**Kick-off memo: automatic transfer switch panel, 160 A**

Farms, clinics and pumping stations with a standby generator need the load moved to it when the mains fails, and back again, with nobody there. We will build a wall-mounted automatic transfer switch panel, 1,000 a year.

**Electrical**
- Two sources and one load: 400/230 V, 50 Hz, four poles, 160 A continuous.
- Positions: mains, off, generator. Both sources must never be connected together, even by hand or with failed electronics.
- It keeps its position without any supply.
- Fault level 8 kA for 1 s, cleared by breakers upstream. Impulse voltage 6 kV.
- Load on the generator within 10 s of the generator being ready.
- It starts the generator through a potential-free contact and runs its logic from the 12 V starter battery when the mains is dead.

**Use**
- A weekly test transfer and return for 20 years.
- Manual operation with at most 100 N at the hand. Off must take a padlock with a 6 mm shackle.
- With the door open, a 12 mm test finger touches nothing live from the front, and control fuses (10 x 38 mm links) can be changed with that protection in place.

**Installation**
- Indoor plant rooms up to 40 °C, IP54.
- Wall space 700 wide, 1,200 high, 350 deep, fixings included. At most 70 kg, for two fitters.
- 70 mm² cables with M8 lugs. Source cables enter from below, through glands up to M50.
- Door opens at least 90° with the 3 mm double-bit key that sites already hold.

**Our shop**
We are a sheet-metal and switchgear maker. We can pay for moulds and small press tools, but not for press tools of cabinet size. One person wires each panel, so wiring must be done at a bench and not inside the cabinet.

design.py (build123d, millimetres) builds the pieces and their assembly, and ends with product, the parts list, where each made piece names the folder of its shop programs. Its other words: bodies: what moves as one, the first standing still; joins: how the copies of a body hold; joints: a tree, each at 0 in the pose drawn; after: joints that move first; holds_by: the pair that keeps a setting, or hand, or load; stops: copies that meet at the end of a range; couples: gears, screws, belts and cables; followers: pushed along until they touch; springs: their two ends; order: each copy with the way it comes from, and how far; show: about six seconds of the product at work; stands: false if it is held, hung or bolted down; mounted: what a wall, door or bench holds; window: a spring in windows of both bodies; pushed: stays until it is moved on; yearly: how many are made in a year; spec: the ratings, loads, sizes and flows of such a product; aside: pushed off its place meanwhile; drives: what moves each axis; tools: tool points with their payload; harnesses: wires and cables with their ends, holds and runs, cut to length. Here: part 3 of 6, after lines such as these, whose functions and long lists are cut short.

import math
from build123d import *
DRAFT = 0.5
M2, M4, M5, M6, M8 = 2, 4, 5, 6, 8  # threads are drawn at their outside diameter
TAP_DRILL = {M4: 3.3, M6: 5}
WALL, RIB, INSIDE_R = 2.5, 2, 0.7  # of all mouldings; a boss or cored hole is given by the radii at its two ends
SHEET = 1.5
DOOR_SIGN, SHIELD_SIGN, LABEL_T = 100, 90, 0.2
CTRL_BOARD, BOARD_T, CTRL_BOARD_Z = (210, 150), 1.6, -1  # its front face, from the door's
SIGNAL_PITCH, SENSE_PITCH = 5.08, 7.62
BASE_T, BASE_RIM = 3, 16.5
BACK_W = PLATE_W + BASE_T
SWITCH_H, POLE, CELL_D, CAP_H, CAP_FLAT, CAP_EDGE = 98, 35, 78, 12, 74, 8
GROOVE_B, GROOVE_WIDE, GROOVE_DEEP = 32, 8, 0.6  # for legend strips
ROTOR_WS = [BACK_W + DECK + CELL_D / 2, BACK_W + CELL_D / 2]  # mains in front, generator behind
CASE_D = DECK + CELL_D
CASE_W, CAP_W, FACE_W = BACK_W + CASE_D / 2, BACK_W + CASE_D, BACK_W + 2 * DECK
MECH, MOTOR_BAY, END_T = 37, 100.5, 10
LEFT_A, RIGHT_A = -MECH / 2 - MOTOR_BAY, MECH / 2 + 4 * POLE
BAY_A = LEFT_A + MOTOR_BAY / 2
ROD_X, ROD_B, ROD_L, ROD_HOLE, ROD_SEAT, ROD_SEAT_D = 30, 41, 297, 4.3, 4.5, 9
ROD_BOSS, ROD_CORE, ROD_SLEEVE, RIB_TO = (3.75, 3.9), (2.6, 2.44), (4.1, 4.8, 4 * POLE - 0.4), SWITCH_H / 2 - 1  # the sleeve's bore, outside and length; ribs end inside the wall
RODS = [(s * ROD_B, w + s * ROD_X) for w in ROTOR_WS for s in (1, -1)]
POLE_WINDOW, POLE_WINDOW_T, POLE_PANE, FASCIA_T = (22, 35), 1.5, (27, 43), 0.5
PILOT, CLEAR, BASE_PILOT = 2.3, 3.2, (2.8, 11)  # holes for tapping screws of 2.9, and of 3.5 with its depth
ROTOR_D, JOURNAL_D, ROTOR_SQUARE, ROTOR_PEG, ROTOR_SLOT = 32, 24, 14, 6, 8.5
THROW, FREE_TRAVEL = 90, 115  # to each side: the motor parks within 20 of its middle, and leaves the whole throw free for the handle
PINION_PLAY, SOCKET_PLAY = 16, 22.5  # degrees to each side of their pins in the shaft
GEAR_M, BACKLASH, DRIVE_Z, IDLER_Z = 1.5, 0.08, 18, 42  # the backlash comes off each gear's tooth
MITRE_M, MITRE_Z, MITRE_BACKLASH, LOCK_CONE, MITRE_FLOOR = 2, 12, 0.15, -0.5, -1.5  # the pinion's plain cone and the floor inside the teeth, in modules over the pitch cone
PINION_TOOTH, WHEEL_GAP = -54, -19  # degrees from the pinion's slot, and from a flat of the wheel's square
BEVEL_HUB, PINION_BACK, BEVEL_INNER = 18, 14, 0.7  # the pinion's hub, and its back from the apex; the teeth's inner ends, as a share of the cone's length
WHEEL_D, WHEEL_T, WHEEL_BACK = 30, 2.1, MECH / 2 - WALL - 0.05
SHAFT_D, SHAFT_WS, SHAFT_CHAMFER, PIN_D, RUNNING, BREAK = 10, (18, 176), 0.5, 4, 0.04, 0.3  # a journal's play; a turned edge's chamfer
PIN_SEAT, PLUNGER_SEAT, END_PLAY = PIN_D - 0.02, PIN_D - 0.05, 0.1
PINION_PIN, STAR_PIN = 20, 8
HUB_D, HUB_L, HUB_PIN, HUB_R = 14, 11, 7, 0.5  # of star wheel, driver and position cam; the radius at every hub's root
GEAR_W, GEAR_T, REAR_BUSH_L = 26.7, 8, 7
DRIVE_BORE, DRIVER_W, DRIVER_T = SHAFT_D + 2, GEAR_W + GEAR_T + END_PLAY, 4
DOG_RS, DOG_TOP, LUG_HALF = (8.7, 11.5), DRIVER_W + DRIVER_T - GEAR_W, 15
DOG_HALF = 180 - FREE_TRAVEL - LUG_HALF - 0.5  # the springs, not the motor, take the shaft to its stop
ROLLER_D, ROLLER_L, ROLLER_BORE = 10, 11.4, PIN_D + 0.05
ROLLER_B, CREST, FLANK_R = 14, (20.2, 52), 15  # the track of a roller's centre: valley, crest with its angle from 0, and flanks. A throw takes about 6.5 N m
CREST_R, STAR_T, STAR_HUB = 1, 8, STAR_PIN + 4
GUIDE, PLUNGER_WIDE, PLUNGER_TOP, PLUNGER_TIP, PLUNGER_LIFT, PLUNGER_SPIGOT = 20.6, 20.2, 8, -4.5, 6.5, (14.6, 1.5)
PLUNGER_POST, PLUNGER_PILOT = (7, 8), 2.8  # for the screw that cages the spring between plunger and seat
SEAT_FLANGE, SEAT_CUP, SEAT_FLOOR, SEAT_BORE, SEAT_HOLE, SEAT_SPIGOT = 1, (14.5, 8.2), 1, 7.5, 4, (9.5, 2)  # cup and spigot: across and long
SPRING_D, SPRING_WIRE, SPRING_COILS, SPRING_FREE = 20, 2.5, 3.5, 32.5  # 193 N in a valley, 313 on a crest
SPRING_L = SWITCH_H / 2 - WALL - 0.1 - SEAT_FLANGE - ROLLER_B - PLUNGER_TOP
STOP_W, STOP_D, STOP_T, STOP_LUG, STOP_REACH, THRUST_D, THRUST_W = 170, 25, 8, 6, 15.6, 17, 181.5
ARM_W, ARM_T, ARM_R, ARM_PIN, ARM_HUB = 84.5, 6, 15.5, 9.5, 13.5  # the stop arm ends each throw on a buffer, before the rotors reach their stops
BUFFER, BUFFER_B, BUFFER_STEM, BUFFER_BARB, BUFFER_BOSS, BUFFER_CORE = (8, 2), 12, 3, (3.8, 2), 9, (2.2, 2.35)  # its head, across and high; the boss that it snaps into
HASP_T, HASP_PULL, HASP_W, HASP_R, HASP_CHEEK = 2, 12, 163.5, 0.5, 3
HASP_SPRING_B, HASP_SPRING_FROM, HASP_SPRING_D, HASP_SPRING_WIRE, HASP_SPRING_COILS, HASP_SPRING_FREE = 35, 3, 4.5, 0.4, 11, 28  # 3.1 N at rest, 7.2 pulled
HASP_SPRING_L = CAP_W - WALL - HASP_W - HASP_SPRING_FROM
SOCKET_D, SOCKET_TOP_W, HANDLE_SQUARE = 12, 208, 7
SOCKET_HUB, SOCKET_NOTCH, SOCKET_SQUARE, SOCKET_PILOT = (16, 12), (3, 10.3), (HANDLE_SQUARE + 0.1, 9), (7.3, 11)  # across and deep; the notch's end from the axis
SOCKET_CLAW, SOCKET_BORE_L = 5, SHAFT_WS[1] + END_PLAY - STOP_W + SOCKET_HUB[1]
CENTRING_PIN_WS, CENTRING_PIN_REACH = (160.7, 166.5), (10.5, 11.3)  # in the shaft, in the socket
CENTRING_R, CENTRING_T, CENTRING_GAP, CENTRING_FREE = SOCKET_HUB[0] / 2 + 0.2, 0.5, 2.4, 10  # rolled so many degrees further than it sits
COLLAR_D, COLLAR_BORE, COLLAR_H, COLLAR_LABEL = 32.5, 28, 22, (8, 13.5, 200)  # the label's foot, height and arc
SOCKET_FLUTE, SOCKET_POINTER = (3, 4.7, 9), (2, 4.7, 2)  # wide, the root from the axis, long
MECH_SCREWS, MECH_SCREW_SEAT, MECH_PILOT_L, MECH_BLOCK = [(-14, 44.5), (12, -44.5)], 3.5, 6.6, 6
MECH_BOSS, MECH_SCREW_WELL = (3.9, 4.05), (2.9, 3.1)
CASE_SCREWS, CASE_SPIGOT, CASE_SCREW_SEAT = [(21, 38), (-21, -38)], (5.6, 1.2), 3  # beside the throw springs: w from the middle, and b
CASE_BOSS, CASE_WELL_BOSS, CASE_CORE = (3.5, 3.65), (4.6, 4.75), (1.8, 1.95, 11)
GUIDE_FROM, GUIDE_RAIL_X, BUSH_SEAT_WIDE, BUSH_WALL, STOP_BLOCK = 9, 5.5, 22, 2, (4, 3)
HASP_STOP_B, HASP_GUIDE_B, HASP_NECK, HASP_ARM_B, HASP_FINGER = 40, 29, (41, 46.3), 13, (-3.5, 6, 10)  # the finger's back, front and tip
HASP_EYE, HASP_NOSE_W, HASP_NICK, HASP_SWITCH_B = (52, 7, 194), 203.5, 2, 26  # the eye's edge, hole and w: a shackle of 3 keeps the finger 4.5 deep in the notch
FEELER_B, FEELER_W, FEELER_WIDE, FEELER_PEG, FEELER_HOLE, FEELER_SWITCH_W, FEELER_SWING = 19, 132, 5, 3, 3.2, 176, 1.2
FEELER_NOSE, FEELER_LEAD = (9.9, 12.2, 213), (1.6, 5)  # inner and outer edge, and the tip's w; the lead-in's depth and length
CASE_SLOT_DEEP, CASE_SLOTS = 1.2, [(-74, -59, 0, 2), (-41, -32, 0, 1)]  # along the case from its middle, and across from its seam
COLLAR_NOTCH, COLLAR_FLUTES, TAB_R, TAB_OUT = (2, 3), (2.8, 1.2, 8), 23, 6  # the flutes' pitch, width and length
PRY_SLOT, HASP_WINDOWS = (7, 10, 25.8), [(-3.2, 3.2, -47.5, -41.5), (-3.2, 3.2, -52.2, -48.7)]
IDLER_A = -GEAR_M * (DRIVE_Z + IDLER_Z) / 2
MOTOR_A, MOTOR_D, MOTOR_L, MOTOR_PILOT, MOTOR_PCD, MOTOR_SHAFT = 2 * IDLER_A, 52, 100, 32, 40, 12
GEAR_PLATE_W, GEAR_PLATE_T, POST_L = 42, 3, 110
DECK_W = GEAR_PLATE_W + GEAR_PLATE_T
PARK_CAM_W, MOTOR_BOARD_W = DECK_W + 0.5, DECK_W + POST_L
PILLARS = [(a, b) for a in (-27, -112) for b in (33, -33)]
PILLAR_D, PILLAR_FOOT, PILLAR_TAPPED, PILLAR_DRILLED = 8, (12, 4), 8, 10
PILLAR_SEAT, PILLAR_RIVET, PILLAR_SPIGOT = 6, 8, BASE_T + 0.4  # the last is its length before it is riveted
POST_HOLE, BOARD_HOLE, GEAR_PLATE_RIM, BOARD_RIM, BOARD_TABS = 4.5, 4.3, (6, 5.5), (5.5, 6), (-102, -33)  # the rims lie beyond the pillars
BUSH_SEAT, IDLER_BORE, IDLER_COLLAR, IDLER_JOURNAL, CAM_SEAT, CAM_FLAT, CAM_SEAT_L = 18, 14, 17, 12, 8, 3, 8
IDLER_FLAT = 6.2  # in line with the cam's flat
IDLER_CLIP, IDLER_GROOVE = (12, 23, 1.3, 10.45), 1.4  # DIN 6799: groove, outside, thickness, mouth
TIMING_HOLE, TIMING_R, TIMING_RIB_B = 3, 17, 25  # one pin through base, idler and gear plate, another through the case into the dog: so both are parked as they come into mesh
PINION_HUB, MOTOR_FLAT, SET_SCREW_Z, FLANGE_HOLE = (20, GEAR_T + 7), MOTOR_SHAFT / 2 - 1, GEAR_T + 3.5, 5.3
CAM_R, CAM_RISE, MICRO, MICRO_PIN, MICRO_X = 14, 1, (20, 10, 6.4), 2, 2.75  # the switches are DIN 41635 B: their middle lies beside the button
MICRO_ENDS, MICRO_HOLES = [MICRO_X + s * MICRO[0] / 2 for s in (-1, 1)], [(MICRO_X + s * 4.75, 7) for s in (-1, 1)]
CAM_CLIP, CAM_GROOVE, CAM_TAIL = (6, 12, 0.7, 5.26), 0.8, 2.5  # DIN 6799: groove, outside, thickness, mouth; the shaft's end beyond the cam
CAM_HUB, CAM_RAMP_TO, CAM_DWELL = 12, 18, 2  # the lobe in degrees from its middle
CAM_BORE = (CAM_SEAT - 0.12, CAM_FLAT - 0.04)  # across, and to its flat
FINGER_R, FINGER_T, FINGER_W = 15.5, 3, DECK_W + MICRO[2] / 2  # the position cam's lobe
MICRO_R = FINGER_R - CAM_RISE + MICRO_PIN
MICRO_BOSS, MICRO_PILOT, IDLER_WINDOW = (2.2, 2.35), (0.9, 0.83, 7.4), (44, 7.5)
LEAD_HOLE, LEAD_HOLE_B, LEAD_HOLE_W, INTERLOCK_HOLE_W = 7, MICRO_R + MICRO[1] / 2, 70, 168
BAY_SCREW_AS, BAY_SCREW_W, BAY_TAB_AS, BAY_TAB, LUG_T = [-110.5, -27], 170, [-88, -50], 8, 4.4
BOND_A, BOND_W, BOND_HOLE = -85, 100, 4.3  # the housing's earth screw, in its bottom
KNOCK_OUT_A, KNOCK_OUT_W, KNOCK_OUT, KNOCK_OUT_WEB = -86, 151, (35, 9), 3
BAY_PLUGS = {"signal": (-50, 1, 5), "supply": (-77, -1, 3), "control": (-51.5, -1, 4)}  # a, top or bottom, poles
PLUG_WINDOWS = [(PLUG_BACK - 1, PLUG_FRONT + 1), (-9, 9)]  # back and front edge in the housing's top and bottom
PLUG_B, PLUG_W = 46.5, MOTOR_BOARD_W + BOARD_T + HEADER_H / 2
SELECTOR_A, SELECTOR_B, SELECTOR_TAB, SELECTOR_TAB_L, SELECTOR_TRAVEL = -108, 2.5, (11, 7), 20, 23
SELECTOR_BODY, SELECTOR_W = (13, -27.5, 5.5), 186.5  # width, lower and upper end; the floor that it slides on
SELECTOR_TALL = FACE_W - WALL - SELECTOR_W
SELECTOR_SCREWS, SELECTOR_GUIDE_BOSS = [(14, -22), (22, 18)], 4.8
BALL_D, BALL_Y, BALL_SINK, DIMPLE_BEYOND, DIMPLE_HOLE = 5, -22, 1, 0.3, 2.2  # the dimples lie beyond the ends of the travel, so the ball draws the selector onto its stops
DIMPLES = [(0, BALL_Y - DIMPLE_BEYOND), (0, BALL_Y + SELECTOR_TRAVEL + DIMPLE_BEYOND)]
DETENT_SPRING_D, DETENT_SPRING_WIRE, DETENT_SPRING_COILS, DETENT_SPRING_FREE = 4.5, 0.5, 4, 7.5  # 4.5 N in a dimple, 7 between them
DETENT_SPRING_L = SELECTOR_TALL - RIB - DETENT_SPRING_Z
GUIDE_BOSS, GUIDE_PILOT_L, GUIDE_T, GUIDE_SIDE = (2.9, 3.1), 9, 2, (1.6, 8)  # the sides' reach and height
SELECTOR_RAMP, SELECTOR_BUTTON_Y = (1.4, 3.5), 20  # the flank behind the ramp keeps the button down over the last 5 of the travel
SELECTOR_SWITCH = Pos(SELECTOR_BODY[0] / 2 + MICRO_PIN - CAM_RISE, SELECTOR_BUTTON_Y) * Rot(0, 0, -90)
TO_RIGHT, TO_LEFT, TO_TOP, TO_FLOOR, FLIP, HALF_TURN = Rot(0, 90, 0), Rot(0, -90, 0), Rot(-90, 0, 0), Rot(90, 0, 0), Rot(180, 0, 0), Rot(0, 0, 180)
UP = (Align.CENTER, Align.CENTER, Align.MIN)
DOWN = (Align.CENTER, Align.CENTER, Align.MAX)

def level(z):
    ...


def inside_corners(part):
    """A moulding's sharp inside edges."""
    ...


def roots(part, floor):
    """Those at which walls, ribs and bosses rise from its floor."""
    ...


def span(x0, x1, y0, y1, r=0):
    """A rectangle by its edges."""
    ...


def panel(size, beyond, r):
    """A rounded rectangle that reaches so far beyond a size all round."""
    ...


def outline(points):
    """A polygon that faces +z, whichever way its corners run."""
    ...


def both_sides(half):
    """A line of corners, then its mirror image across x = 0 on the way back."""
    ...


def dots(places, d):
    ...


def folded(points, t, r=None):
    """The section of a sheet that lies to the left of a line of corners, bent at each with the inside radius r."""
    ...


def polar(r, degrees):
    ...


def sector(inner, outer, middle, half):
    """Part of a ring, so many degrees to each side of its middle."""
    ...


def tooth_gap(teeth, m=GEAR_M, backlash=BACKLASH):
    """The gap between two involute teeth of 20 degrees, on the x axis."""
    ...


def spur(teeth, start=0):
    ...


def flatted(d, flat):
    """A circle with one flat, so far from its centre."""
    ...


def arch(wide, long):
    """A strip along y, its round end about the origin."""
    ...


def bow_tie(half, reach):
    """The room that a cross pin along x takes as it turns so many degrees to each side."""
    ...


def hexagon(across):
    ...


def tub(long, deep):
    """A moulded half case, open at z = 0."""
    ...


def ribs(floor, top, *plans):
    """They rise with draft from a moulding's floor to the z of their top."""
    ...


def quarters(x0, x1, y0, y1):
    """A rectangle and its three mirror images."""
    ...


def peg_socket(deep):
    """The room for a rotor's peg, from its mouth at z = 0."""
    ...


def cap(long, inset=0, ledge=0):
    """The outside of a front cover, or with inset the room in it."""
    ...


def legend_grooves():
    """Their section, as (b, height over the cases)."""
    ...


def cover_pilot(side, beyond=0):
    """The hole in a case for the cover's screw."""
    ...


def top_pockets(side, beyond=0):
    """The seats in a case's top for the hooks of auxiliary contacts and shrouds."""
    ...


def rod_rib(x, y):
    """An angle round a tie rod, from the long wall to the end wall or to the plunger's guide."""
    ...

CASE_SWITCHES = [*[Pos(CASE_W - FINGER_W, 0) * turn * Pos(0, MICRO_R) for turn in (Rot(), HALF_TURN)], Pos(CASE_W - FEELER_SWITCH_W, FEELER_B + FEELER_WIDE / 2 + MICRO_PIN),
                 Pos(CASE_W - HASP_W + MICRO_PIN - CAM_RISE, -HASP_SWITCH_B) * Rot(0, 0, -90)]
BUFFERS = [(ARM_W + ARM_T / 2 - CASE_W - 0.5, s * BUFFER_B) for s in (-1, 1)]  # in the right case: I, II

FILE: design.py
def mechanism_case(side):
    """One half, split on the main shaft: x toward the front from its middle, y = side * b."""
    floor, end, low = MECH / 2 - WALL, CASE_D / 2 - 1, -side
    stop, hasp, timing, beside_hasp = STOP_W - CASE_W, HASP_W - CASE_W, GEAR_W + DOG_TOP - TIMING_HOLE / 2 - CASE_W, HASP_T / 2 + 0.15
    screw_a, screw_b = MECH_SCREWS[side < 0]
    seats = [(-end, GEAR_W - CASE_W - BUSH_WALL - END_PLAY, SHAFT_D), (THRUST_W - CASE_W + BUSH_WALL + END_PLAY, end, SOCKET_D)]  # of the bushes
    with BuildPart() as p:
        add(tub(CASE_D, MECH / 2))
        add(ribs(floor, 0, *quarters(GUIDE / 2 - 0.1, GUIDE / 2 + RIB, GUIDE_FROM, RIB_TO)))  # the plungers' guides
        add(ribs(floor, GUIDE / 2, *quarters(GUIDE_RAIL_X, GUIDE_RAIL_X + RIB, GUIDE_FROM, RIB_TO)))
        add(ribs(floor, 0, *[span(x0, x1, -BUSH_SEAT_WIDE / 2, BUSH_SEAT_WIDE / 2) for x0, x1, _ in seats], *[rod_rib(w - CASE_W, side * b) for b, w in RODS]))
        add(ribs(floor, floor - STOP_BLOCK[1], span(stop - 1, end, low * STOP_LUG / 2, low * (STOP_LUG / 2 + STOP_BLOCK[0]))))  # the socket's lug stops the handle here
        add(ribs(floor, 0, span(hasp - RIB, hasp + 0.1, low * HASP_STOP_B, low * RIB_TO)))
        add(ribs(floor, beside_hasp, span(hasp - 1, end, low * HASP_GUIDE_B, low * (HASP_GUIDE_B + RIB))))
        add(ribs(floor, beside_hasp, span(hasp + HASP_FINGER[1], end, low * HASP_ARM_B, low * (HASP_ARM_B + HASP_CHEEK))))  # backs the hasp's finger against a forced handle
        add(ribs(floor, abs(screw_a) - MECH_BLOCK / 2, span(CASE_D / 2 - MECH_PILOT_L + 0.1, end, side * screw_b - MECH_BLOCK / 2, RIB_TO)))  # for the cover's screw
        add(ribs(floor, 0, span(timing - TIMING_HOLE, timing + TIMING_HOLE, low * TIMING_RIB_B, low * (TIMING_RIB_B + RIB))))  # guides the timing pin
        if side < 0:
            add(ribs(floor, STOP_LUG / 2 + BUFFER[1], *[Pos(x, y) * Rot(0, 0, -90) * arch(BUFFER_BOSS, -x - (GUIDE + RIB) / 2) for x, y in BUFFERS]))
        with Locations((FEELER_W - CASE_W, side * FEELER_B, beside_hasp)):
            Cone(*MICRO_BOSS, floor - beside_hasp, align=UP)
        with Locations(*[(x, side * b) for x, b in CASE_SCREWS]):
            Cone(*(CASE_WELL_BOSS if side > 0 else CASE_BOSS), floor, align=UP)
        fillet(inside_corners(p.part), INSIDE_R)
        for x0, x1, d in seats:
            extrude(Plane.YZ.offset(x0 - 2) * dots([(0, 0)], d + 2 * BUSH_WALL), x1 - x0 + 4, mode=Mode.SUBTRACT)
        for upper, lower in (HASP_NECK, (HASP_SPRING_B - beside_hasp, HASP_SPRING_B + beside_hasp)):
            extrude(span(end - 3, end + 2, low * (upper - 0.2), low * (lower + 0.15)), beside_hasp, mode=Mode.SUBTRACT)
        extrude(span(end - 3, end + 2, side * (FEELER_B - FEELER_WIDE / 2), side * (FEELER_B + FEELER_WIDE / 2 + RIB)), beside_hasp, mode=Mode.SUBTRACT)
        extrude(dots([(w - CASE_W, side * b) for b, w in RODS], ROD_HOLE), MECH / 2, mode=Mode.SUBTRACT)
        add(cover_pilot(side), mode=Mode.SUBTRACT)
        extrude(Plane.XZ * dots([(0, 0)], SEAT_SPIGOT[0] + 0.3), SWITCH_H, both=True, mode=Mode.SUBTRACT)
        extrude(Plane.XZ * dots([(timing, 0)], TIMING_HOLE), side * SWITCH_H, mode=Mode.SUBTRACT)
        for s in (1, -1):  # for auxiliary contacts and shrouds
            with BuildSketch(Plane.XZ.offset(-s * SWITCH_H / 2)):
                add([span(*slot) for slot in CASE_SLOTS])
            extrude(amount=s * CASE_SLOT_DEEP, mode=Mode.SUBTRACT)
        add(top_pockets(side), mode=Mode.SUBTRACT)
    return p.part


def idler_window():
    """The idler and the switch for 0 reach into the left case here."""
    back, gear, switch, (wide, deep) = -CASE_D / 2 - WALL, GEAR_W + GEAR_T + 2 - CASE_W, DECK_W + MICRO[2] + 2 - CASE_W, IDLER_WINDOW
    with BuildPart() as p:
        with BuildSketch(level(MECH / 2)) as s:
            add(span(back, gear, -wide / 2, wide / 2))
            add(span(back, switch, MICRO_ENDS[0] - 1.5, MICRO_ENDS[1] + 1.5))
            fillet(s.vertices(), 1)
        extrude(amount=-deep, taper=3)
    return p.part


def make_left_case():
    """Carries four microswitches."""
    holes = [(place * Pos(hole)).position for place in CASE_SWITCHES for hole in MICRO_HOLES]
    with BuildPart() as p:
        add(mechanism_case(1))
        with Locations(*[(-at.X, at.Y, MICRO[2] / 2) for at in holes]):
            Cone(*MICRO_BOSS, (MECH - MICRO[2]) / 2 - WALL, align=UP)
            fillet(p.edges(Select.LAST).filter_by(GeomType.CIRCLE).group_by(Axis.Z)[-1], INSIDE_R)
            Cone(*MICRO_PILOT, align=UP, mode=Mode.SUBTRACT)
        with Locations(*[(w - CASE_W, s * LEAD_HOLE_B) for w in (LEAD_HOLE_W, INTERLOCK_HOLE_W) for s in (1, -1)]):
            Hole(LEAD_HOLE / 2)
        with Locations(*CASE_SCREWS):
            Hole(CLEAR / 2)
            Cylinder(CASE_SPIGOT[0] / 2 + 0.05, CASE_SPIGOT[1] + 0.1, align=UP, mode=Mode.SUBTRACT)
            with Locations((0, 0, CASE_SCREW_SEAT)):
                Cone(*MECH_SCREW_WELL, MECH / 2, align=UP, mode=Mode.SUBTRACT)
        add(idler_window(), mode=Mode.SUBTRACT)
    return p.part


def make_right_case():
    """Carries the bevel wheels, the stop buffers and the feeler's peg; its two spigots pilot the left case."""
    (spigot, long), screws = CASE_SPIGOT, [(x, -b) for x, b in CASE_SCREWS]
    with BuildPart() as p:
        add(mechanism_case(-1))
        with Locations(*[(w - CASE_W, 0) for w in ROTOR_WS]):
            Hole(JOURNAL_D / 2 + 0.1)
        extrude(level(-HASP_T / 2) * dots([(FEELER_W - CASE_W, -FEELER_B)], FEELER_PEG), 2 * HASP_T)
        extrude(dots(screws, spigot), -long)
        with Locations(*[(x, y, MECH / 2) for x, y in screws]):
            Hole(PILOT / 2)
            Cone(*CASE_CORE, align=DOWN, mode=Mode.SUBTRACT)
        with Locations(*[(x, y, MECH / 2) for x, y in BUFFERS]):
            Hole(BUFFER_STEM / 2)
            Cone(*BUFFER_CORE, (MECH - STOP_LUG) / 2 - BUFFER[1] - WALL, align=DOWN, mode=Mode.SUBTRACT)
    return p.part


def mechanism_cap(inset=0):
    """A front cover with a round tab below, or with inset the room in it."""
    half = MECH / 2 - 0.3 - inset
    with BuildPart() as p:
        add(cap(MECH, inset))
        with BuildSketch():
            with Locations((0, TAB_R - TAB_OUT - SWITCH_H / 2)):
                Circle(TAB_R - inset)
            add(span(-half, half, -SWITCH_H, inset + 1 - CAP_FLAT / 2), mode=Mode.INTERSECT)
        extrude(amount=CAP_H - 0.5 - inset, taper=1)
    return p.part


def collar_radius(z):
    return COLLAR_D / 2 - z * math.tan(math.radians(DRAFT))


def make_mechanism_cover():
    """With the collar that takes the handle, and the tab round the padlock hasp."""
    (notch, notch_deep), (pitch, flute, flute_l), beside_hasp = COLLAR_NOTCH, COLLAR_FLUTES, HASP_T / 2 + 0.2
    with BuildPart() as p:
        add(mechanism_cap())
        add(mechanism_cap(WALL), mode=Mode.SUBTRACT)
        fillet(roots(p.part, CAP_H - WALL), INSIDE_R)
        with Locations(*MECH_SCREWS):
            Cone(*MECH_BOSS, CAP_H - 2, align=UP)
            Hole(CLEAR / 2)
        add(mechanism_cap(), mode=Mode.INTERSECT)
        with Locations((0, 0, CAP_H)):
            Cone(collar_radius(0), collar_radius(COLLAR_H), COLLAR_H, align=UP)
            Cone(COLLAR_BORE / 2 - 0.2, COLLAR_BORE / 2 + 0.05, COLLAR_H, align=UP, mode=Mode.SUBTRACT)
        fillet(roots(p.part, CAP_H), INSIDE_R)
        extrude(level(CAP_H + COLLAR_H) * span(0, COLLAR_D, -notch / 2, notch / 2), -notch_deep, mode=Mode.SUBTRACT)
        with BuildSketch(level(CAP_H + COLLAR_H)):
            with GridLocations(pitch, 0, 3, 1):
                Rectangle(flute, COLLAR_BORE + flute)
        extrude(amount=-flute_l, taper=DRAFT, mode=Mode.SUBTRACT)
        Hole(SOCKET_D / 2 + 0.5)
        extrude(Plane.YZ * legend_grooves(), MECH, both=True, mode=Mode.SUBTRACT)
        extrude(level(CAP_H) * span(*PRY_SLOT, GROOVE_B - GROOVE_WIDE / 2), -3 * GROOVE_DEEP, mode=Mode.SUBTRACT)  # to lever a strip out
        with Locations(*[(a, b, MECH_SCREW_SEAT) for a, b in MECH_SCREWS]):
            Cone(*MECH_SCREW_WELL, CAP_H, align=UP, mode=Mode.SUBTRACT)
        for window in [(-beside_hasp, beside_hasp, -HASP_EYE[0] - 0.2, 0.2 - HASP_NECK[0]), *HASP_WINDOWS]:
            extrude(level(CAP_H) * span(*window), -2 * WALL, mode=Mode.SUBTRACT)
        extrude(level(CAP_H + 1) * span(-beside_hasp, beside_hasp, 0, COLLAR_BORE / 2 - 0.25), -2 * WALL, mode=Mode.SUBTRACT)
    return p.part


def make_position_label():
    """Round the left of the collar, from I over 0 to II."""
    foot, high, arc = COLLAR_LABEL
    section = [(collar_radius(z) + t, z) for z, t in ((foot, 0), (foot, LABEL_T), (foot + high, LABEL_T), (foot + high, 0))]
    with BuildPart() as p:
        revolve(Plane.XZ.rotated((0, 0, 180 - arc / 2)) * outline(section), Axis.Z, arc)
    return p.part


POSITION_CAM_W = FINGER_W - FINGER_T / 2
GEAR_PIN_WS = [ROTOR_WS[0] - PINION_PIN, ROTOR_WS[1] + PINION_PIN]
HUB_PIN_WS = [CASE_W + STAR_PIN, DRIVER_W + HUB_PIN, POSITION_CAM_W + HUB_PIN, ARM_W + ARM_PIN]
SHAFT_PIN_WS = GEAR_PIN_WS + HUB_PIN_WS


def make_main_shaft():
    start, end = SHAFT_WS
    with BuildPart() as p:
        Cylinder((SHAFT_D - RUNNING) / 2, end - start, align=UP)
        chamfer(p.edges().filter_by(GeomType.CIRCLE), SHAFT_CHAMFER)
        extrude(Plane.YZ * dots([(0, w - start) for w in SHAFT_PIN_WS], PIN_SEAT), SHAFT_D, both=True, mode=Mode.SUBTRACT)
        extrude(Plane.XZ * dots([(0, CENTRING_PIN_WS[0] - start)], PIN_SEAT), SHAFT_D, both=True, mode=Mode.SUBTRACT)
    return p.part


def stop_flange():
    with BuildSketch() as s:
        Circle(STOP_D / 2)
        add(span(-STOP_LUG / 2, STOP_LUG / 2, 0, STOP_REACH))
        fillet(s.vertices().group_by(Axis.Y)[-2], 1.5)
    return s.sketch


def make_handle_socket():
    """From its flange at z = 0: a lug for the end stops, a notch for the hasp, a square for the handle. Its claws take the shaft along, and let it fly ahead."""
    (notch, root), (square, deep), (across, long) = SOCKET_NOTCH, SOCKET_SQUARE, SOCKET_HUB
    with BuildPart() as p:
        with BuildSketch():
            add(stop_flange())
            SlotCenterPoint((0, -2 * root), (0, -root), notch, mode=Mode.SUBTRACT)
        extrude(amount=STOP_T)
        Cylinder(across / 2, long, align=DOWN)
        Cylinder(THRUST_D / 2, THRUST_W - STOP_W, align=UP)
        Cylinder((SOCKET_D - RUNNING) / 2, SOCKET_TOP_W - STOP_W, align=UP)
        chamfer([p.edges().sort_by(Axis.Z)[k] for k in (0, -1)], BREAK)
        with Locations((0, 0, -long)):
            Cylinder(SHAFT_D / 2, SOCKET_BORE_L, align=UP, mode=Mode.SUBTRACT)
        extrude(level(-long) * Rot(0, 0, 90) * bow_tie(SOCKET_PLAY, across), SOCKET_CLAW, mode=Mode.SUBTRACT)
        with Locations((0, 0, SOCKET_TOP_W - STOP_W)):
            Hole(SOCKET_PILOT[0] / 2, SOCKET_PILOT[1])
            Box(square, square, deep, align=DOWN, mode=Mode.SUBTRACT)
            for s, (flute, flute_root, flute_l) in ((1, SOCKET_FLUTE), (-1, SOCKET_POINTER)):  # it points left at 0, up at I and down at II
                with Locations((s * (flute_root + flute / 2), 0)):
                    Hole(flute / 2, flute_l)
        extrude(Plane.XZ * dots([(0, CENTRING_PIN_WS[1] - STOP_W)], PIN_SEAT), -across, mode=Mode.SUBTRACT)
    return p.part


def make_centring_spring():
    """A split ring round the socket's hub. Its ends grip one pin of the shaft and one of the socket, and bring the two in line."""
    long = SOCKET_HUB[1]
    with BuildPart() as p:
        with BuildSketch():
            Circle(CENTRING_R + CENTRING_T)
            Circle(CENTRING_R, mode=Mode.SUBTRACT)
            add(span(-CENTRING_GAP / 2, CENTRING_GAP / 2, 0, 2 * CENTRING_R), mode=Mode.SUBTRACT)
        extrude(amount=long - CENTRING_T)
        extrude(Plane.XZ * dots([(0, w - STOP_W + long) for w in CENTRING_PIN_WS], PIN_D), -2 * CENTRING_R, mode=Mode.SUBTRACT)
    return p.part


def hub(across, foot, top, r=HUB_R):
    """A round hub on a face, with a radius at its root."""
    with BuildPart() as p:
        with BuildSketch(Plane.XZ):
            add(span(0, across / 2 + r, foot, top))
            add(span(across / 2, across, foot, 2 * top, r), mode=Mode.SUBTRACT)
        revolve(axis=Axis.Z)
    return p.part


def star():
    """Its valleys for 0 lie on the y axis."""
    crest = polar(CREST[0], THROW - CREST[1])
    with BuildSketch() as s:
        with BuildLine():
            RadiusArc((ROLLER_B, 0), crest, -FLANK_R)
            RadiusArc(crest, (0, ROLLER_B), -FLANK_R)
            mirror(about=Plane.YZ)
            mirror(about=Plane.XZ)
        make_face()
        fillet([v for v in s.vertices() if math.hypot(v.X, v.Y) > ROLLER_B + 1], CREST_R + ROLLER_D / 2)
        offset(amount=-ROLLER_D / 2)
    return s.sketch


def make_star_wheel():
    """The rollers rest in its valleys at I, 0 and II, and throw the shaft on once a crest has passed."""
    with BuildPart() as p:
        extrude(star(), STAR_T / 2, both=True)
        add(hub(HUB_D, STAR_T / 2, STAR_HUB))
        Hole(SHAFT_D / 2)
        extrude(Plane.YZ * dots([(0, STAR_PIN)], PIN_D), SHAFT_D, both=True, mode=Mode.SUBTRACT)
    return p.part


def plunger_block():
    with BuildPart() as p:
        with BuildSketch(Plane.XZ.offset(-PLUNGER_TIP)):
            RectangleRounded(PLUNGER_WIDE, PLUNGER_WIDE, 1)
        extrude(amount=PLUNGER_TIP - PLUNGER_TOP, taper=DRAFT)
    return p.part


def plunger_moulding():
    with BuildPart() as p:
        add(plunger_block())
        extrude(Plane.XZ.offset(-PLUNGER_TOP) * dots([(0, 0)], PLUNGER_SPIGOT[0]), -PLUNGER_SPIGOT[1], taper=15)
        extrude(Plane.XZ.offset(-PLUNGER_TOP - PLUNGER_SPIGOT[1]) * dots([(0, 0)], PLUNGER_SPIGOT[0] - 2 * WALL), PLUNGER_SPIGOT[1], taper=15, mode=Mode.SUBTRACT)
        extrude(Plane.XZ.offset(-PLUNGER_TOP) * dots([(0, 0)], PLUNGER_POST[0]), -PLUNGER_POST[1], taper=1)
        extrude(Plane.XZ * dots([(0, 0)], PLUNGER_PILOT), -PLUNGER_TOP - PLUNGER_POST[1], mode=Mode.SUBTRACT)
        with BuildSketch(Plane.XZ.offset(-PLUNGER_TIP)):
            Rectangle(2 * GUIDE, ROLLER_L + 0.5)
        extrude(amount=PLUNGER_TIP - ROLLER_D / 2 - 0.5, taper=DRAFT, mode=Mode.SUBTRACT)
    return p.part


def make_plunger():
    """A fork about its roller's axis; the spring stands on the spigot on its back."""
    with BuildPart() as p:
        add(plunger_moulding())
        Hole(PLUNGER_SEAT / 2)
    return p.part


def make_spring_seat():
    """The spring stands on z = 0, round the cup that takes the cage screw's head; the spigot lies in the case's wall."""
    (cup, cup_l), (spigot, spigot_l) = SEAT_CUP, SEAT_SPIGOT
    with BuildPart() as p:
        Cylinder(cup / 2, cup_l, align=UP)
        chamfer(p.edges().sort_by(Axis.Z)[-1], BREAK)
        Cylinder(SPRING_D / 2, SEAT_FLANGE, align=DOWN)
        Cylinder(spigot / 2, SEAT_FLANGE + spigot_l, align=DOWN)
        with Locations(Pos(0, 0, -SEAT_FLANGE - spigot_l) * FLIP):
            CounterBoreHole(SEAT_HOLE / 2, SEAT_BORE / 2, SEAT_FLANGE + spigot_l + cup_l - SEAT_FLOOR)
    return p.part


def make_roller():
    with BuildPart() as p:
        Cylinder(ROLLER_D / 2, ROLLER_L)
        chamfer(p.edges().filter_by(GeomType.CIRCLE), BREAK)
        Hole(ROLLER_BORE / 2)
    return p.part


def coil(outside, wire, length):
    """The room that a coil spring takes."""
    with BuildPart() as p:
        Cylinder(outside / 2, length, align=UP)
        Hole(outside / 2 - wire)
    return p.part


def make_throw_spring():
    return coil(SPRING_D, SPRING_WIRE, SPRING_L)


def make_hasp_spring():
    return coil(HASP_SPRING_D, HASP_SPRING_WIRE, HASP_SPRING_L)


def back_cone(height):
    """A point of a mitre gear's back cone, so many modules over its pitch circle, as (r, z)."""
    return MITRE_M * (MITRE_Z / 2 + height / math.sqrt(2)), MITRE_M * (MITRE_Z / 2 - height / math.sqrt(2))

def mitre_gear(teeth, middle, rim, back):
    """An intermittent one, the cone's apex at the origin: so many teeth about their middle, and for the rest a plain cone, rim modules over the pitch cone.

    back: the height of its flat back.
    """
    pitch, inner = 360 / MITRE_Z, BEVEL_INNER
    first = middle - teeth * pitch / 2

    def blank(height):
        tip, root = back_cone(height), back_cone(MITRE_FLOOR)
        face = [(0, inner * root[1]), (inner * root[0], inner * root[1]), (inner * tip[0], inner * tip[1]), tip]
        return Plane.XZ.rotated((0, 0, first)) * outline([*face, (tip[0] + 0.05, back), (0, back)])

    with BuildPart() as gap:
        loft([Plane((0, 0, k * MITRE_M * MITRE_Z), (1, 0, -1), (1, 0, 1)) * tooth_gap(MITRE_Z * math.sqrt(2), k * MITRE_M, k * MITRE_BACKLASH) for k in (inner - 0.06, 1.2)], ruled=True)
    with BuildPart() as p:
        revolve(blank(rim), Axis.Z)
        revolve(blank(1), Axis.Z, teeth * pitch)
        with PolarLocations(0, teeth + 1, first, teeth * pitch, endpoint=True):
            add(gap.part, mode=Mode.SUBTRACT)
    return p.part


def pinion_slot(reach=BEVEL_HUB):
    with BuildPart() as p:
        extrude(level(PINION_PIN) * bow_tie(PINION_PLAY, reach), PIN_D / 2 + END_PLAY, both=True)
        fillet(p.edges().filter_by(Plane.XY).filter_by(Axis.Y, reverse=True), INSIDE_R)
    return p.part


def solid_pinion():
    with BuildPart() as p:
        add(mitre_gear(1, PINION_TOOTH, LOCK_CONE, PINION_BACK))
        extrude(level(PINION_BACK) * dots([(0, 0)], BEVEL_HUB), PINION_PIN + PIN_D + 1 - PINION_BACK, taper=DRAFT)
        add(pinion_slot(), mode=Mode.SUBTRACT)
    return p.part


def make_bevel_pinion():
    """Loose on the shaft. Its one tooth works a deck between 0 and closed; beyond 0 its plain cone locks that deck open."""
    with BuildPart() as p:
        add(solid_pinion())
        Hole(SHAFT_D / 2)
    return p.part


def make_bevel_wheel():
    """Two teeth on a disc, whose journal runs in the right case."""
    back = WHEEL_BACK
    with BuildPart() as p:
        add(mitre_gear(2, WHEEL_GAP, -1.35, back - 1))
        extrude(level(back) * dots([(0, 0)], WHEEL_D), -WHEEL_T)
        extrude(level(back) * dots([(0, 0)], JOURNAL_D), MECH / 2 - back)
        with Locations((0, 0, back)):  # a relief at the journal's root
            Torus(JOURNAL_D / 2 + INSIDE_R, INSIDE_R, mode=Mode.SUBTRACT)
        add(Pos(0, 0, MECH / 2) * FLIP * peg_socket(ROTOR_PEG + 0.1), mode=Mode.SUBTRACT)
    return p.part


def make_drive_gear():
    """Runs free on the main shaft, on a bush. Its dog takes the driver along until the springs throw that ahead."""
    with BuildPart() as p:
        extrude(spur(DRIVE_Z), GEAR_T)
        extrude(sector(*DOG_RS, -90, DOG_HALF), DOG_TOP)
        extrude(level(DOG_TOP) * span(-TIMING_HOLE / 2, TIMING_HOLE / 2, 0, -2 * DOG_RS[1]), -TIMING_HOLE, mode=Mode.SUBTRACT)  # for the timing pin
        Hole(DRIVE_BORE / 2)
    return p.part


def driver_flange():
    r = HUB_D / 2 + HUB_R + 0.1
    with BuildSketch() as s:
        Circle(r)
        add(sector(SHAFT_D / 2, DOG_RS[1], 90, LUG_HALF))
        fillet([v for v in s.vertices() if r - 1 < v.Y < r], 1.1)
    return s.sketch


def make_driver():
    """Pinned to the main shaft; its lug stands opposite the parked dog."""
    with BuildPart() as p:
        extrude(driver_flange(), DRIVER_T)
        add(hub(HUB_D, DRIVER_T, HUB_L))
        Hole(SHAFT_D / 2)
        extrude(Plane.YZ * dots([(0, HUB_PIN)], PIN_D), SHAFT_D, both=True, mode=Mode.SUBTRACT)
    return p.part


def arm_flange():
    r = HUB_D / 2 + HUB_R + 0.1
    with BuildSketch() as s:
        add(span(-ARM_R, 0, -STOP_LUG / 2, STOP_LUG / 2))
        Circle(ARM_R, mode=Mode.INTERSECT)
        Circle(r)
        fillet([v for v in s.vertices() if r - 1 < -v.X < r], 1.1)
    return s.sketch


def make_stop_arm():
    """Pinned to the main shaft. It points left at 0, and lies on a buffer at I and at II."""
    with BuildPart() as p:
        extrude(arm_flange(), ARM_T)
        add(hub(HUB_D, ARM_T, ARM_HUB))
        Hole(SHAFT_D / 2)
        extrude(Plane.YZ * dots([(0, ARM_PIN)], PIN_D), SHAFT_D, both=True, mode=Mode.SUBTRACT)
    return p.part


def make_stop_buffer():
    """Its head stands on z = 0, and its stem snaps through the wall under it."""
    with BuildPart() as p:
        Cylinder(BUFFER[0] / 2, BUFFER[1], align=UP)
        Cylinder(BUFFER_STEM / 2, WALL, align=DOWN)
        with Locations((0, 0, -WALL)):
            Cone(BUFFER_STEM / 2 - 0.5, BUFFER_BARB[0] / 2, BUFFER_BARB[1], align=DOWN)
    return p.part


def position_cam_moulding():
    flank = [(FINGER_R + 1, 0), (FINGER_R, 8), (FINGER_R - 2, 28), (HUB_D / 2, 80)]
    with BuildPart() as p:
        with BuildSketch():
            Circle(FINGER_R)
            add(outline([polar(r, 180 - turn) for r, turn in flank[:0:-1]] + [polar(r, 180 + turn) for r, turn in flank]), mode=Mode.INTERSECT)
        extrude(amount=FINGER_T, taper=DRAFT)
        extrude(dots([(0, 0)], HUB_D + 2), FINGER_T, taper=DRAFT)
        Cone(HUB_D / 2 + 0.2, HUB_D / 2, HUB_L, align=UP)
        fillet(roots(p.part, FINGER_T), HUB_R)
        Cone(SHAFT_D / 2 - 0.1, SHAFT_D / 2 - 0.25, HUB_L, align=UP, mode=Mode.SUBTRACT)
    return p.part


def make_position_cam():
    """Pinned to the main shaft: its lobe presses the switch of the position that the contacts are in."""
    with BuildPart() as p:
        add(position_cam_moulding())
        Hole(SHAFT_D / 2)
        extrude(Plane.YZ * dots([(0, HUB_PIN)], PIN_D), SHAFT_D, both=True, mode=Mode.SUBTRACT)
    return p.part


def make_padlock_hasp():
    """x toward the front from its heel, y = b. Drawn out by its nicks against the spring on its tongue, it lets go of its microswitch,

    its finger stands in the socket's notch and its eye is free.
    """
    shoulder, neck, nose = CAP_W - WALL - HASP_PULL - HASP_W, CAP_W + 0.6 - HASP_W, HASP_NOSE_W - HASP_W
    (upper, lower), (edge, hole, eye_w), (back, front, tip), arm = HASP_NECK, HASP_EYE, HASP_FINGER, shoulder - INSIDE_R
    side = [(0, lower - 1), (1, lower), (neck, lower), (neck, edge), (nose, edge), (nose, upper), (shoulder, upper), (shoulder, HASP_SPRING_B),
            (arm, HASP_SPRING_B), (arm, HASP_ARM_B), (front, HASP_ARM_B), (front, tip), (back, tip), (back, HASP_ARM_B + HASP_CHEEK), (0, HASP_ARM_B + HASP_CHEEK + 1)]
    with BuildPart() as p:
        with BuildSketch() as s:
            add(outline([(x, -below) for x, below in side]))
            with Locations((HASP_SPRING_FROM, -HASP_SPRING_B)):
                Rectangle(HASP_SPRING_L, HASP_SPRING_D + 2 * HASP_R, align=(Align.MIN, Align.CENTER), mode=Mode.SUBTRACT)
                Rectangle(HASP_SPRING_L - 0.5, HASP_T, align=(Align.MIN, Align.CENTER))
            with Locations(*[(nose - HASP_T - HASP_NICK / 2, -below) for below in (upper, edge)]):
                Rectangle(HASP_NICK, 2 * HASP_NICK, mode=Mode.SUBTRACT)
            fillet(s.vertices(), HASP_R)
            with Locations((eye_w - HASP_W, -(upper + edge) / 2)):
                Circle(hole / 2, mode=Mode.SUBTRACT)
        extrude(amount=HASP_T / 2, both=True)
    return p.part


def make_feeler():
    """A lever about its peg, x toward the front. The handle lifts its nose in the collar, and it opens the motor's circuit."""
    (inner, outer, tip), (deep, long), (low, high) = FEELER_NOSE, FEELER_LEAD, [FEELER_B + s * FEELER_WIDE / 2 for s in (-1, 1)]
    knee = CAP_W + 1
    side = [(FEELER_W, low), (knee, low), (knee, inner), (tip - long, inner), (tip, inner + deep), (tip, outer), (knee + FEELER_WIDE, outer), (knee + FEELER_WIDE, high), (FEELER_W, high)]
    with BuildPart() as p:
        with BuildSketch():
            add(outline([(w - FEELER_W, b - FEELER_B) for w, b in side]))
            Circle(FEELER_PEG / 2 + WALL)
            Circle(FEELER_HOLE / 2, mode=Mode.SUBTRACT)
        extrude(amount=HASP_T / 2, both=True)
    return p.part


# ================================================================ Motor operator

def make_motor_housing():
    """Top, right side and bottom in one sheet, about the main shaft, from the base at z = 0."""
    top = SWITCH_H / 2
    with BuildPart() as p:
        extrude(folded([(LEFT_A, -top), (-MECH / 2, -top), (-MECH / 2, top), (LEFT_A, top)], SHEET), CASE_D)
        with Locations(*[(a, s * (top - SHEET / 2), CASE_D) for a in BAY_TAB_AS for s in (1, -1)]):
            Box(BAY_TAB, SHEET, CAP_EDGE - 1, align=UP)
        with BuildSketch(Plane.YZ.offset(-MECH / 2)):
            add(span(-LEAD_HOLE_B - LEAD_HOLE, LEAD_HOLE_B + LEAD_HOLE, -5, LEAD_HOLE_W + LEAD_HOLE - BACK_W, 3))
            add(dots([(b, w - BACK_W) for b, w in RODS], ROD_HOLE + 0.2))
            add(dots([(s * LEAD_HOLE_B, INTERLOCK_HOLE_W - BACK_W) for s in (1, -1)], LEAD_HOLE + 2 * SHEET))
        extrude(amount=-SHEET, mode=Mode.SUBTRACT)
        extrude(Plane.XZ * dots([(a, BAY_SCREW_W - BACK_W) for a in BAY_SCREW_AS], CLEAR), top, both=True, mode=Mode.SUBTRACT)
        extrude(Plane.XZ * dots([(BOND_A, BOND_W - BACK_W)], BOND_HOLE), top, mode=Mode.SUBTRACT)
        for a, side, poles in BAY_PLUGS.values():
            back, front = PLUG_WINDOWS[side < 0]
            with Locations((a, side * top, PLUG_W + back - BACK_W)):
                Box(poles * SIGNAL_PITCH + 2, 4 * SHEET, front - back, align=UP, mode=Mode.SUBTRACT)
        with BuildSketch(Plane.XZ.offset(-top)):  # knock-out for a second plug
            with Locations((KNOCK_OUT_A, KNOCK_OUT_W - BACK_W)):
                Rectangle(KNOCK_OUT[0] + 2 * SHEET, KNOCK_OUT[1] + 2 * SHEET)
                Rectangle(*KNOCK_OUT, mode=Mode.SUBTRACT)
                Rectangle(MOTOR_BAY, KNOCK_OUT_WEB, mode=Mode.SUBTRACT)
        extrude(amount=SHEET, mode=Mode.SUBTRACT)
    return p.part


def selector_slot(spare=0):
    wide, thick = SELECTOR_TAB
    a = SELECTOR_A - BAY_A
    return span(a - wide / 2 - 0.3 - spare, a + wide / 2 + 0.3 + spare, SELECTOR_B - thick / 2 - spare, SELECTOR_B + SELECTOR_TRAVEL + thick / 2 + spare)


def motor_cover_moulding():
    inside, under, half = SWITCH_H / 2 - SHEET, CAP_H - WALL, BAY_TAB / 2
    guide_screws = [(SELECTOR_A - BAY_A + x, SELECTOR_B + y, SELECTOR_W - CAP_W) for x, y in SELECTOR_SCREWS]
    with BuildPart() as p:
        add(cap(MOTOR_BAY, ledge=1))
        add(cap(MOTOR_BAY, WALL), mode=Mode.SUBTRACT)
        with Locations(*guide_screws):
            Cone(*GUIDE_BOSS, under + CAP_W - SELECTOR_W, align=UP)
            fillet(inside_corners(p.part), INSIDE_R)
            Cylinder(PILOT / 2, GUIDE_PILOT_L, align=UP, mode=Mode.SUBTRACT)
        extrude(level(under) * selector_slot(), WALL, mode=Mode.SUBTRACT)
        for s in (1, -1):
            for a in BAY_SCREW_AS:  # lugs that reach back inside the housing
                extrude(level(CAP_EDGE - 1) * span(a - BAY_A - half, a - BAY_A + half, s * (inside - LUG_T), s * (inside + 0.05)), BAY_SCREW_W - CAP_W - CAP_EDGE - 3, taper=DRAFT)
            for a in BAY_TAB_AS:
                extrude(level(CAP_H) * span(a - BAY_A - half - 0.4, a - BAY_A + half + 0.4, s * (inside - 0.15), s * SWITCH_H), -CAP_H, taper=DRAFT, mode=Mode.SUBTRACT)
    return p.part


def make_motor_cover():
    with BuildPart() as p:
        add(motor_cover_moulding())
        extrude(Plane.XZ * dots([(a - BAY_A, BAY_SCREW_W - CAP_W) for a in BAY_SCREW_AS], PILOT), SWITCH_H, both=True, mode=Mode.SUBTRACT)
    return p.part


def make_fascia():
    with BuildPart() as p:
        with BuildSketch():
            RectangleRounded(MOTOR_BAY - 1, CAP_FLAT - 1, 1)
            add(selector_slot(0.3), mode=Mode.SUBTRACT)
        extrude(amount=FASCIA_T)
    return p.part


def selector_hollows():
    """They core body and tab; the bore takes the detent's ball and spring."""
    (wide, low, high), roof, bore = SELECTOR_BODY, SELECTOR_TALL - RIB, BALL_D + 0.2
    with BuildPart() as p:
        for plan in (span(RIB - wide / 2, wide / 2 - RIB, BALL_Y + bore / 2 + RIB, high - SELECTOR_RAMP[1] + 0.5), dots([(0, BALL_Y)], bore)):
            extrude(level(0.2) * plan, roof - 0.2, taper=DRAFT)
        extrude(level(roof) * panel(SELECTOR_TAB, -RIB, 1), SELECTOR_TAB_L - RIB, taper=1.5)
    return p.part


def make_selector():
    """Down is manual; pushed up to automatic, its right flank closes the motor's microswitch."""
    (wide, low, high), tall, (deep, long) = SELECTOR_BODY, SELECTOR_TALL, SELECTOR_RAMP
    with BuildPart() as p:
        extrude(level(0.2) * outline([(-wide / 2, low), (wide / 2, low), (wide / 2, high - long), (wide / 2 - deep, high), (-wide / 2, high)]), tall - 0.2, taper=DRAFT)
        with BuildSketch(level(tall)):
            RectangleRounded(*SELECTOR_TAB, 1.5)
        extrude(amount=SELECTOR_TAB_L, taper=2)
        add(selector_hollows(), mode=Mode.SUBTRACT)
    return p.part


def make_selector_spring():
    return coil(DETENT_SPRING_D, DETENT_SPRING_WIRE, DETENT_SPRING_L)


def make_detent_ball():
    with BuildPart() as p:
        Sphere(BALL_D / 2)
    return p.part


def make_selector_guide(hole=M2):
    """With a dimple for the ball at manual and at automatic. hole: for the microswitch's screws, moulded at the core size."""
    (wide, low, high), (reach, tall) = SELECTOR_BODY, GUIDE_SIDE
    mouth = BALL_D / math.sqrt(2) - BALL_D / 2 + BALL_SINK + DIMPLE_BEYOND
    with BuildPart() as p:
        extrude(span(-wide / 2 - reach, SELECTOR_SCREWS[1][0] + 4, low - 2, high + SELECTOR_TRAVEL + 1, 1), -GUIDE_T)
        for s, to in ((1, SELECTOR_BUTTON_Y - MICRO_ENDS[1] - 0.5), (-1, high + SELECTOR_TRAVEL - 1)):
            extrude(span(s * (wide / 2 + 0.15), s * (wide / 2 + reach), low, to), tall, taper=DRAFT)
        extrude(dots(SELECTOR_SCREWS, CLEAR), -GUIDE_T, mode=Mode.SUBTRACT)
        with Locations(*DIMPLES):
            CounterSinkHole(DIMPLE_HOLE / 2, mouth, counter_sink_angle=90)
        with Locations(*[SELECTOR_SWITCH * Pos(at) for at in MICRO_HOLES]):
            Cone(2.3, 2.4, SELECTOR_GUIDE_BOSS, align=DOWN)
            Cylinder(hole / 2, SELECTOR_GUIDE_BOSS, align=DOWN, mode=Mode.SUBTRACT)
    return p.part


def pillar_blank(spigot):
    """spigot: its length."""
    with BuildPart() as p:
        Cylinder(PILLAR_D / 2, GEAR_PLATE_W - BACK_W, align=UP)
        chamfer(p.edges().sort_by(Axis.Z)[-1], BREAK)
        Cylinder(PILLAR_FOOT[0] / 2, PILLAR_FOOT[1], align=UP)
        Cylinder((PILLAR_SEAT - RUNNING) / 2, spigot, align=DOWN)
        with Locations((0, 0, GEAR_PLATE_W - BACK_W)):
            Hole(M4 / 2, PILLAR_TAPPED)
            Hole(TAP_DRILL[M4] / 2, PILLAR_DRILLED)
    return p.part


def make_pillar():
    """Riveted flush into the base."""
    with BuildPart() as p:
        add(pillar_blank(BASE_T))
        with Locations((0, 0, -BASE_T)):
            Cone(PILLAR_RIVET / 2, PILLAR_RIVET / 2 - BASE_T, BASE_T, align=UP)
    return p.part


MOTOR_SCREWS = [Vector(MOTOR_A, 0) + Vector(polar(MOTOR_PCD / 2, 45 + 90 * k)) for k in range(4)]
PLATE_SWITCHES = [Rot(0, 0, 90) * Pos(0, MICRO_R), Pos(IDLER_A, CAM_R + MICRO_PIN)]  # 0, parked


def round_pillars(rim, r=0):
    (right, b), (left, _) = PILLARS[0], PILLARS[-1]
    return span(left - rim[0], right + rim[0], -b - rim[1], b + rim[1], r)


def make_gear_plate():
    with BuildPart() as p:
        extrude(round_pillars(GEAR_PLATE_RIM, 3), GEAR_PLATE_T)
        tapped = [(place * Pos(hole)).position for place in PLATE_SWITCHES for hole in MICRO_HOLES]
        for places, d in ((PILLARS, POST_HOLE), (MOTOR_SCREWS, FLANGE_HOLE), ([(MOTOR_A, 0)], MOTOR_PILOT + 0.2), ([(IDLER_A, 0)], BUSH_SEAT), (tapped, M2),
                          ([(IDLER_A - TIMING_R, 0)], TIMING_HOLE)):
            extrude(dots(places, d), GEAR_PLATE_T, mode=Mode.SUBTRACT)
    return p.part


def make_idler():
    with BuildPart() as p:
        extrude(spur(IDLER_Z, 180 / IDLER_Z), GEAR_T)
        extrude(flatted(IDLER_BORE, IDLER_FLAT), GEAR_T, mode=Mode.SUBTRACT)
        with Locations((-TIMING_R, 0)):
            Hole(TIMING_HOLE / 2)
    return p.part


def idler_shaft_profile():
    """(diameter, z) from the base's front face: rear journal, collar, the idler's seat, front journal, the cam's seat."""
    journal, seat, tail, flange = IDLER_JOURNAL - RUNNING, IDLER_BORE - RUNNING, CAM_SEAT - RUNNING, (BUSH_SEAT - IDLER_JOURNAL) / 2 + END_PLAY
    low, gear, plate, cam = 0.2 - BASE_T, GEAR_W - BACK_W, GEAR_PLATE_W - BACK_W - flange, PARK_CAM_W - BACK_W
    top = cam + CAM_SEAT_L + CAM_TAIL
    return [(journal - 2 * BREAK, low), (journal, low + BREAK), (journal, flange), (IDLER_COLLAR, flange), (IDLER_COLLAR, gear), (seat, gear), (seat, plate - BREAK),
            (seat - 2 * BREAK, plate), (journal, plate), (journal, cam - BREAK), (journal - 2 * BREAK, cam), (tail, cam), (tail, top - 0.5), (tail - 1, top)]


def make_idler_shaft():
    """Idler and cam sit on flats that look the same way, each under a clip."""
    side = [(d / 2, z) for d, z in idler_shaft_profile()]
    with BuildPart() as p:
        revolve(Plane.XZ * outline([(0, side[0][1]), *side, (0, side[-1][1])]), Axis.Z)
        extrude(level(side[-1][1]) * span(CAM_FLAT, IDLER_JOURNAL, -IDLER_JOURNAL, IDLER_JOURNAL), -CAM_SEAT_L - CAM_TAIL, mode=Mode.SUBTRACT)
        extrude(level(GEAR_W - BACK_W) * span(IDLER_FLAT - RUNNING / 2, IDLER_BORE, -IDLER_BORE, IDLER_BORE), DECK_W - GEAR_W, mode=Mode.SUBTRACT)
        for z, clip, wide in ((GEAR_W + GEAR_T - BACK_W, IDLER_CLIP, IDLER_GROOVE), (side[-1][1] - CAM_TAIL, CAM_CLIP, CAM_GROOVE)):
            with BuildSketch(level(z)):
                Circle(IDLER_JOURNAL)
                Circle(clip[0] / 2, mode=Mode.SUBTRACT)
            extrude(amount=wide, mode=Mode.SUBTRACT)
    return p.part


def park_cam_moulding():
    lobe = outline(both_sides([polar(CAM_R - 1, 90 - CAM_RAMP_TO), polar(CAM_R + CAM_RISE, 90 - CAM_DWELL)]))
    inner, outer = CAM_HUB / 2, CAM_R - RIB
    with BuildPart() as p:
        extrude(dots([(0, 0)], 2 * CAM_R), CAM_SEAT_L, taper=DRAFT)
        extrude(lobe, CAM_SEAT_L, taper=DRAFT)
        revolve(Plane.XZ * outline([(inner + 0.1, WALL), (outer - 0.1, WALL), (outer + 0.1, CAM_SEAT_L), (inner - 0.1, CAM_SEAT_L)]), Axis.Z, mode=Mode.SUBTRACT)
        Cone(CAM_FLAT - 0.1, CAM_FLAT - 0.25, CAM_SEAT_L, align=UP, mode=Mode.SUBTRACT)
    return p.part


def make_park_cam():
    """On the idler: its lobe tells that the drive gear is back in the middle of its travel."""
    with BuildPart() as p:
        add(park_cam_moulding())
        extrude(flatted(*CAM_BORE), CAM_SEAT_L, mode=Mode.SUBTRACT)
    return p.part


def make_motor_pinion():
    across, long = PINION_HUB
    with BuildPart() as p:
        extrude(spur(DRIVE_Z), GEAR_T)
        add(hub(across, GEAR_T, long))
        extrude(flatted(MOTOR_SHAFT, MOTOR_FLAT), long, mode=Mode.SUBTRACT)
        extrude(Plane.YZ * dots([(0, SET_SCREW_Z)], M4), across, mode=Mode.SUBTRACT)
    return p.part


def make_gearmotor():
    """Planetary gearhead and permanent-magnet motor; its flange is z = 0."""
    with BuildPart() as p:
        Cylinder(MOTOR_D / 2, 50, align=UP)
        Cylinder(MOTOR_D / 2 - 2, MOTOR_L, align=UP)
        Cylinder(MOTOR_PILOT / 2, GEAR_PLATE_T - 0.2, align=DOWN)
        Cylinder(MOTOR_SHAFT / 2 + 0.03, 30, mode=Mode.SUBTRACT)
        extrude(dots([place - Vector(MOTOR_A, 0) for place in MOTOR_SCREWS], 5), 10, mode=Mode.SUBTRACT)
    return p.part


def make_gearmotor_shaft():
    with BuildPart() as p:
        extrude(flatted(MOTOR_SHAFT - 0.02, MOTOR_FLAT), -20)
        with Locations((0, 0, -GEAR_PLATE_T)):
            Cylinder(MOTOR_SHAFT / 2 - 0.01, GEAR_PLATE_T + 14.9, align=UP)
    return p.part


def make_microswitch():
    """Subminiature; its button looks along -y from the face y = 0."""
    _, high, thick = MICRO
    with BuildPart() as p:
        extrude(span(*MICRO_ENDS, 0, high), thick)
        extrude(dots(MICRO_HOLES, 2.35), thick, mode=Mode.SUBTRACT)
        extrude(Plane.XZ * dots([(0, thick / 2)], 2.7), -4.3, mode=Mode.SUBTRACT)
    return p.part


def make_microswitch_button():
    with BuildPart() as p:
        extrude(Plane.XZ.offset(MICRO_PIN) * dots([(0, MICRO[2] / 2)], 2.6), -MICRO_PIN - 3)
        fillet(p.edges().sort_by(Axis.Y)[0], 1.2)
    return p.part


def make_board_post():
    with BuildPart() as p:
        extrude(hexagon(7), POST_L)
        Cylinder(2, 9, align=DOWN)
        with Locations((0, 0, POST_L)):
            Hole(2, 10)
    return p.part


def make_motor_board():
    """Supply module, processor, motor bridge and the three headers; the corners leave room for the cover's lugs."""
    with BuildPart() as p:
        with BuildSketch() as s:
            add(round_pillars(BOARD_RIM))
            add(span(*BOARD_TABS, -PLUG_B, PLUG_B))
            fillet(s.vertices(), 1)
        extrude(amount=BOARD_T)
        extrude(dots(PILLARS, BOARD_HOLE), BOARD_T, mode=Mode.SUBTRACT)
    return p.part
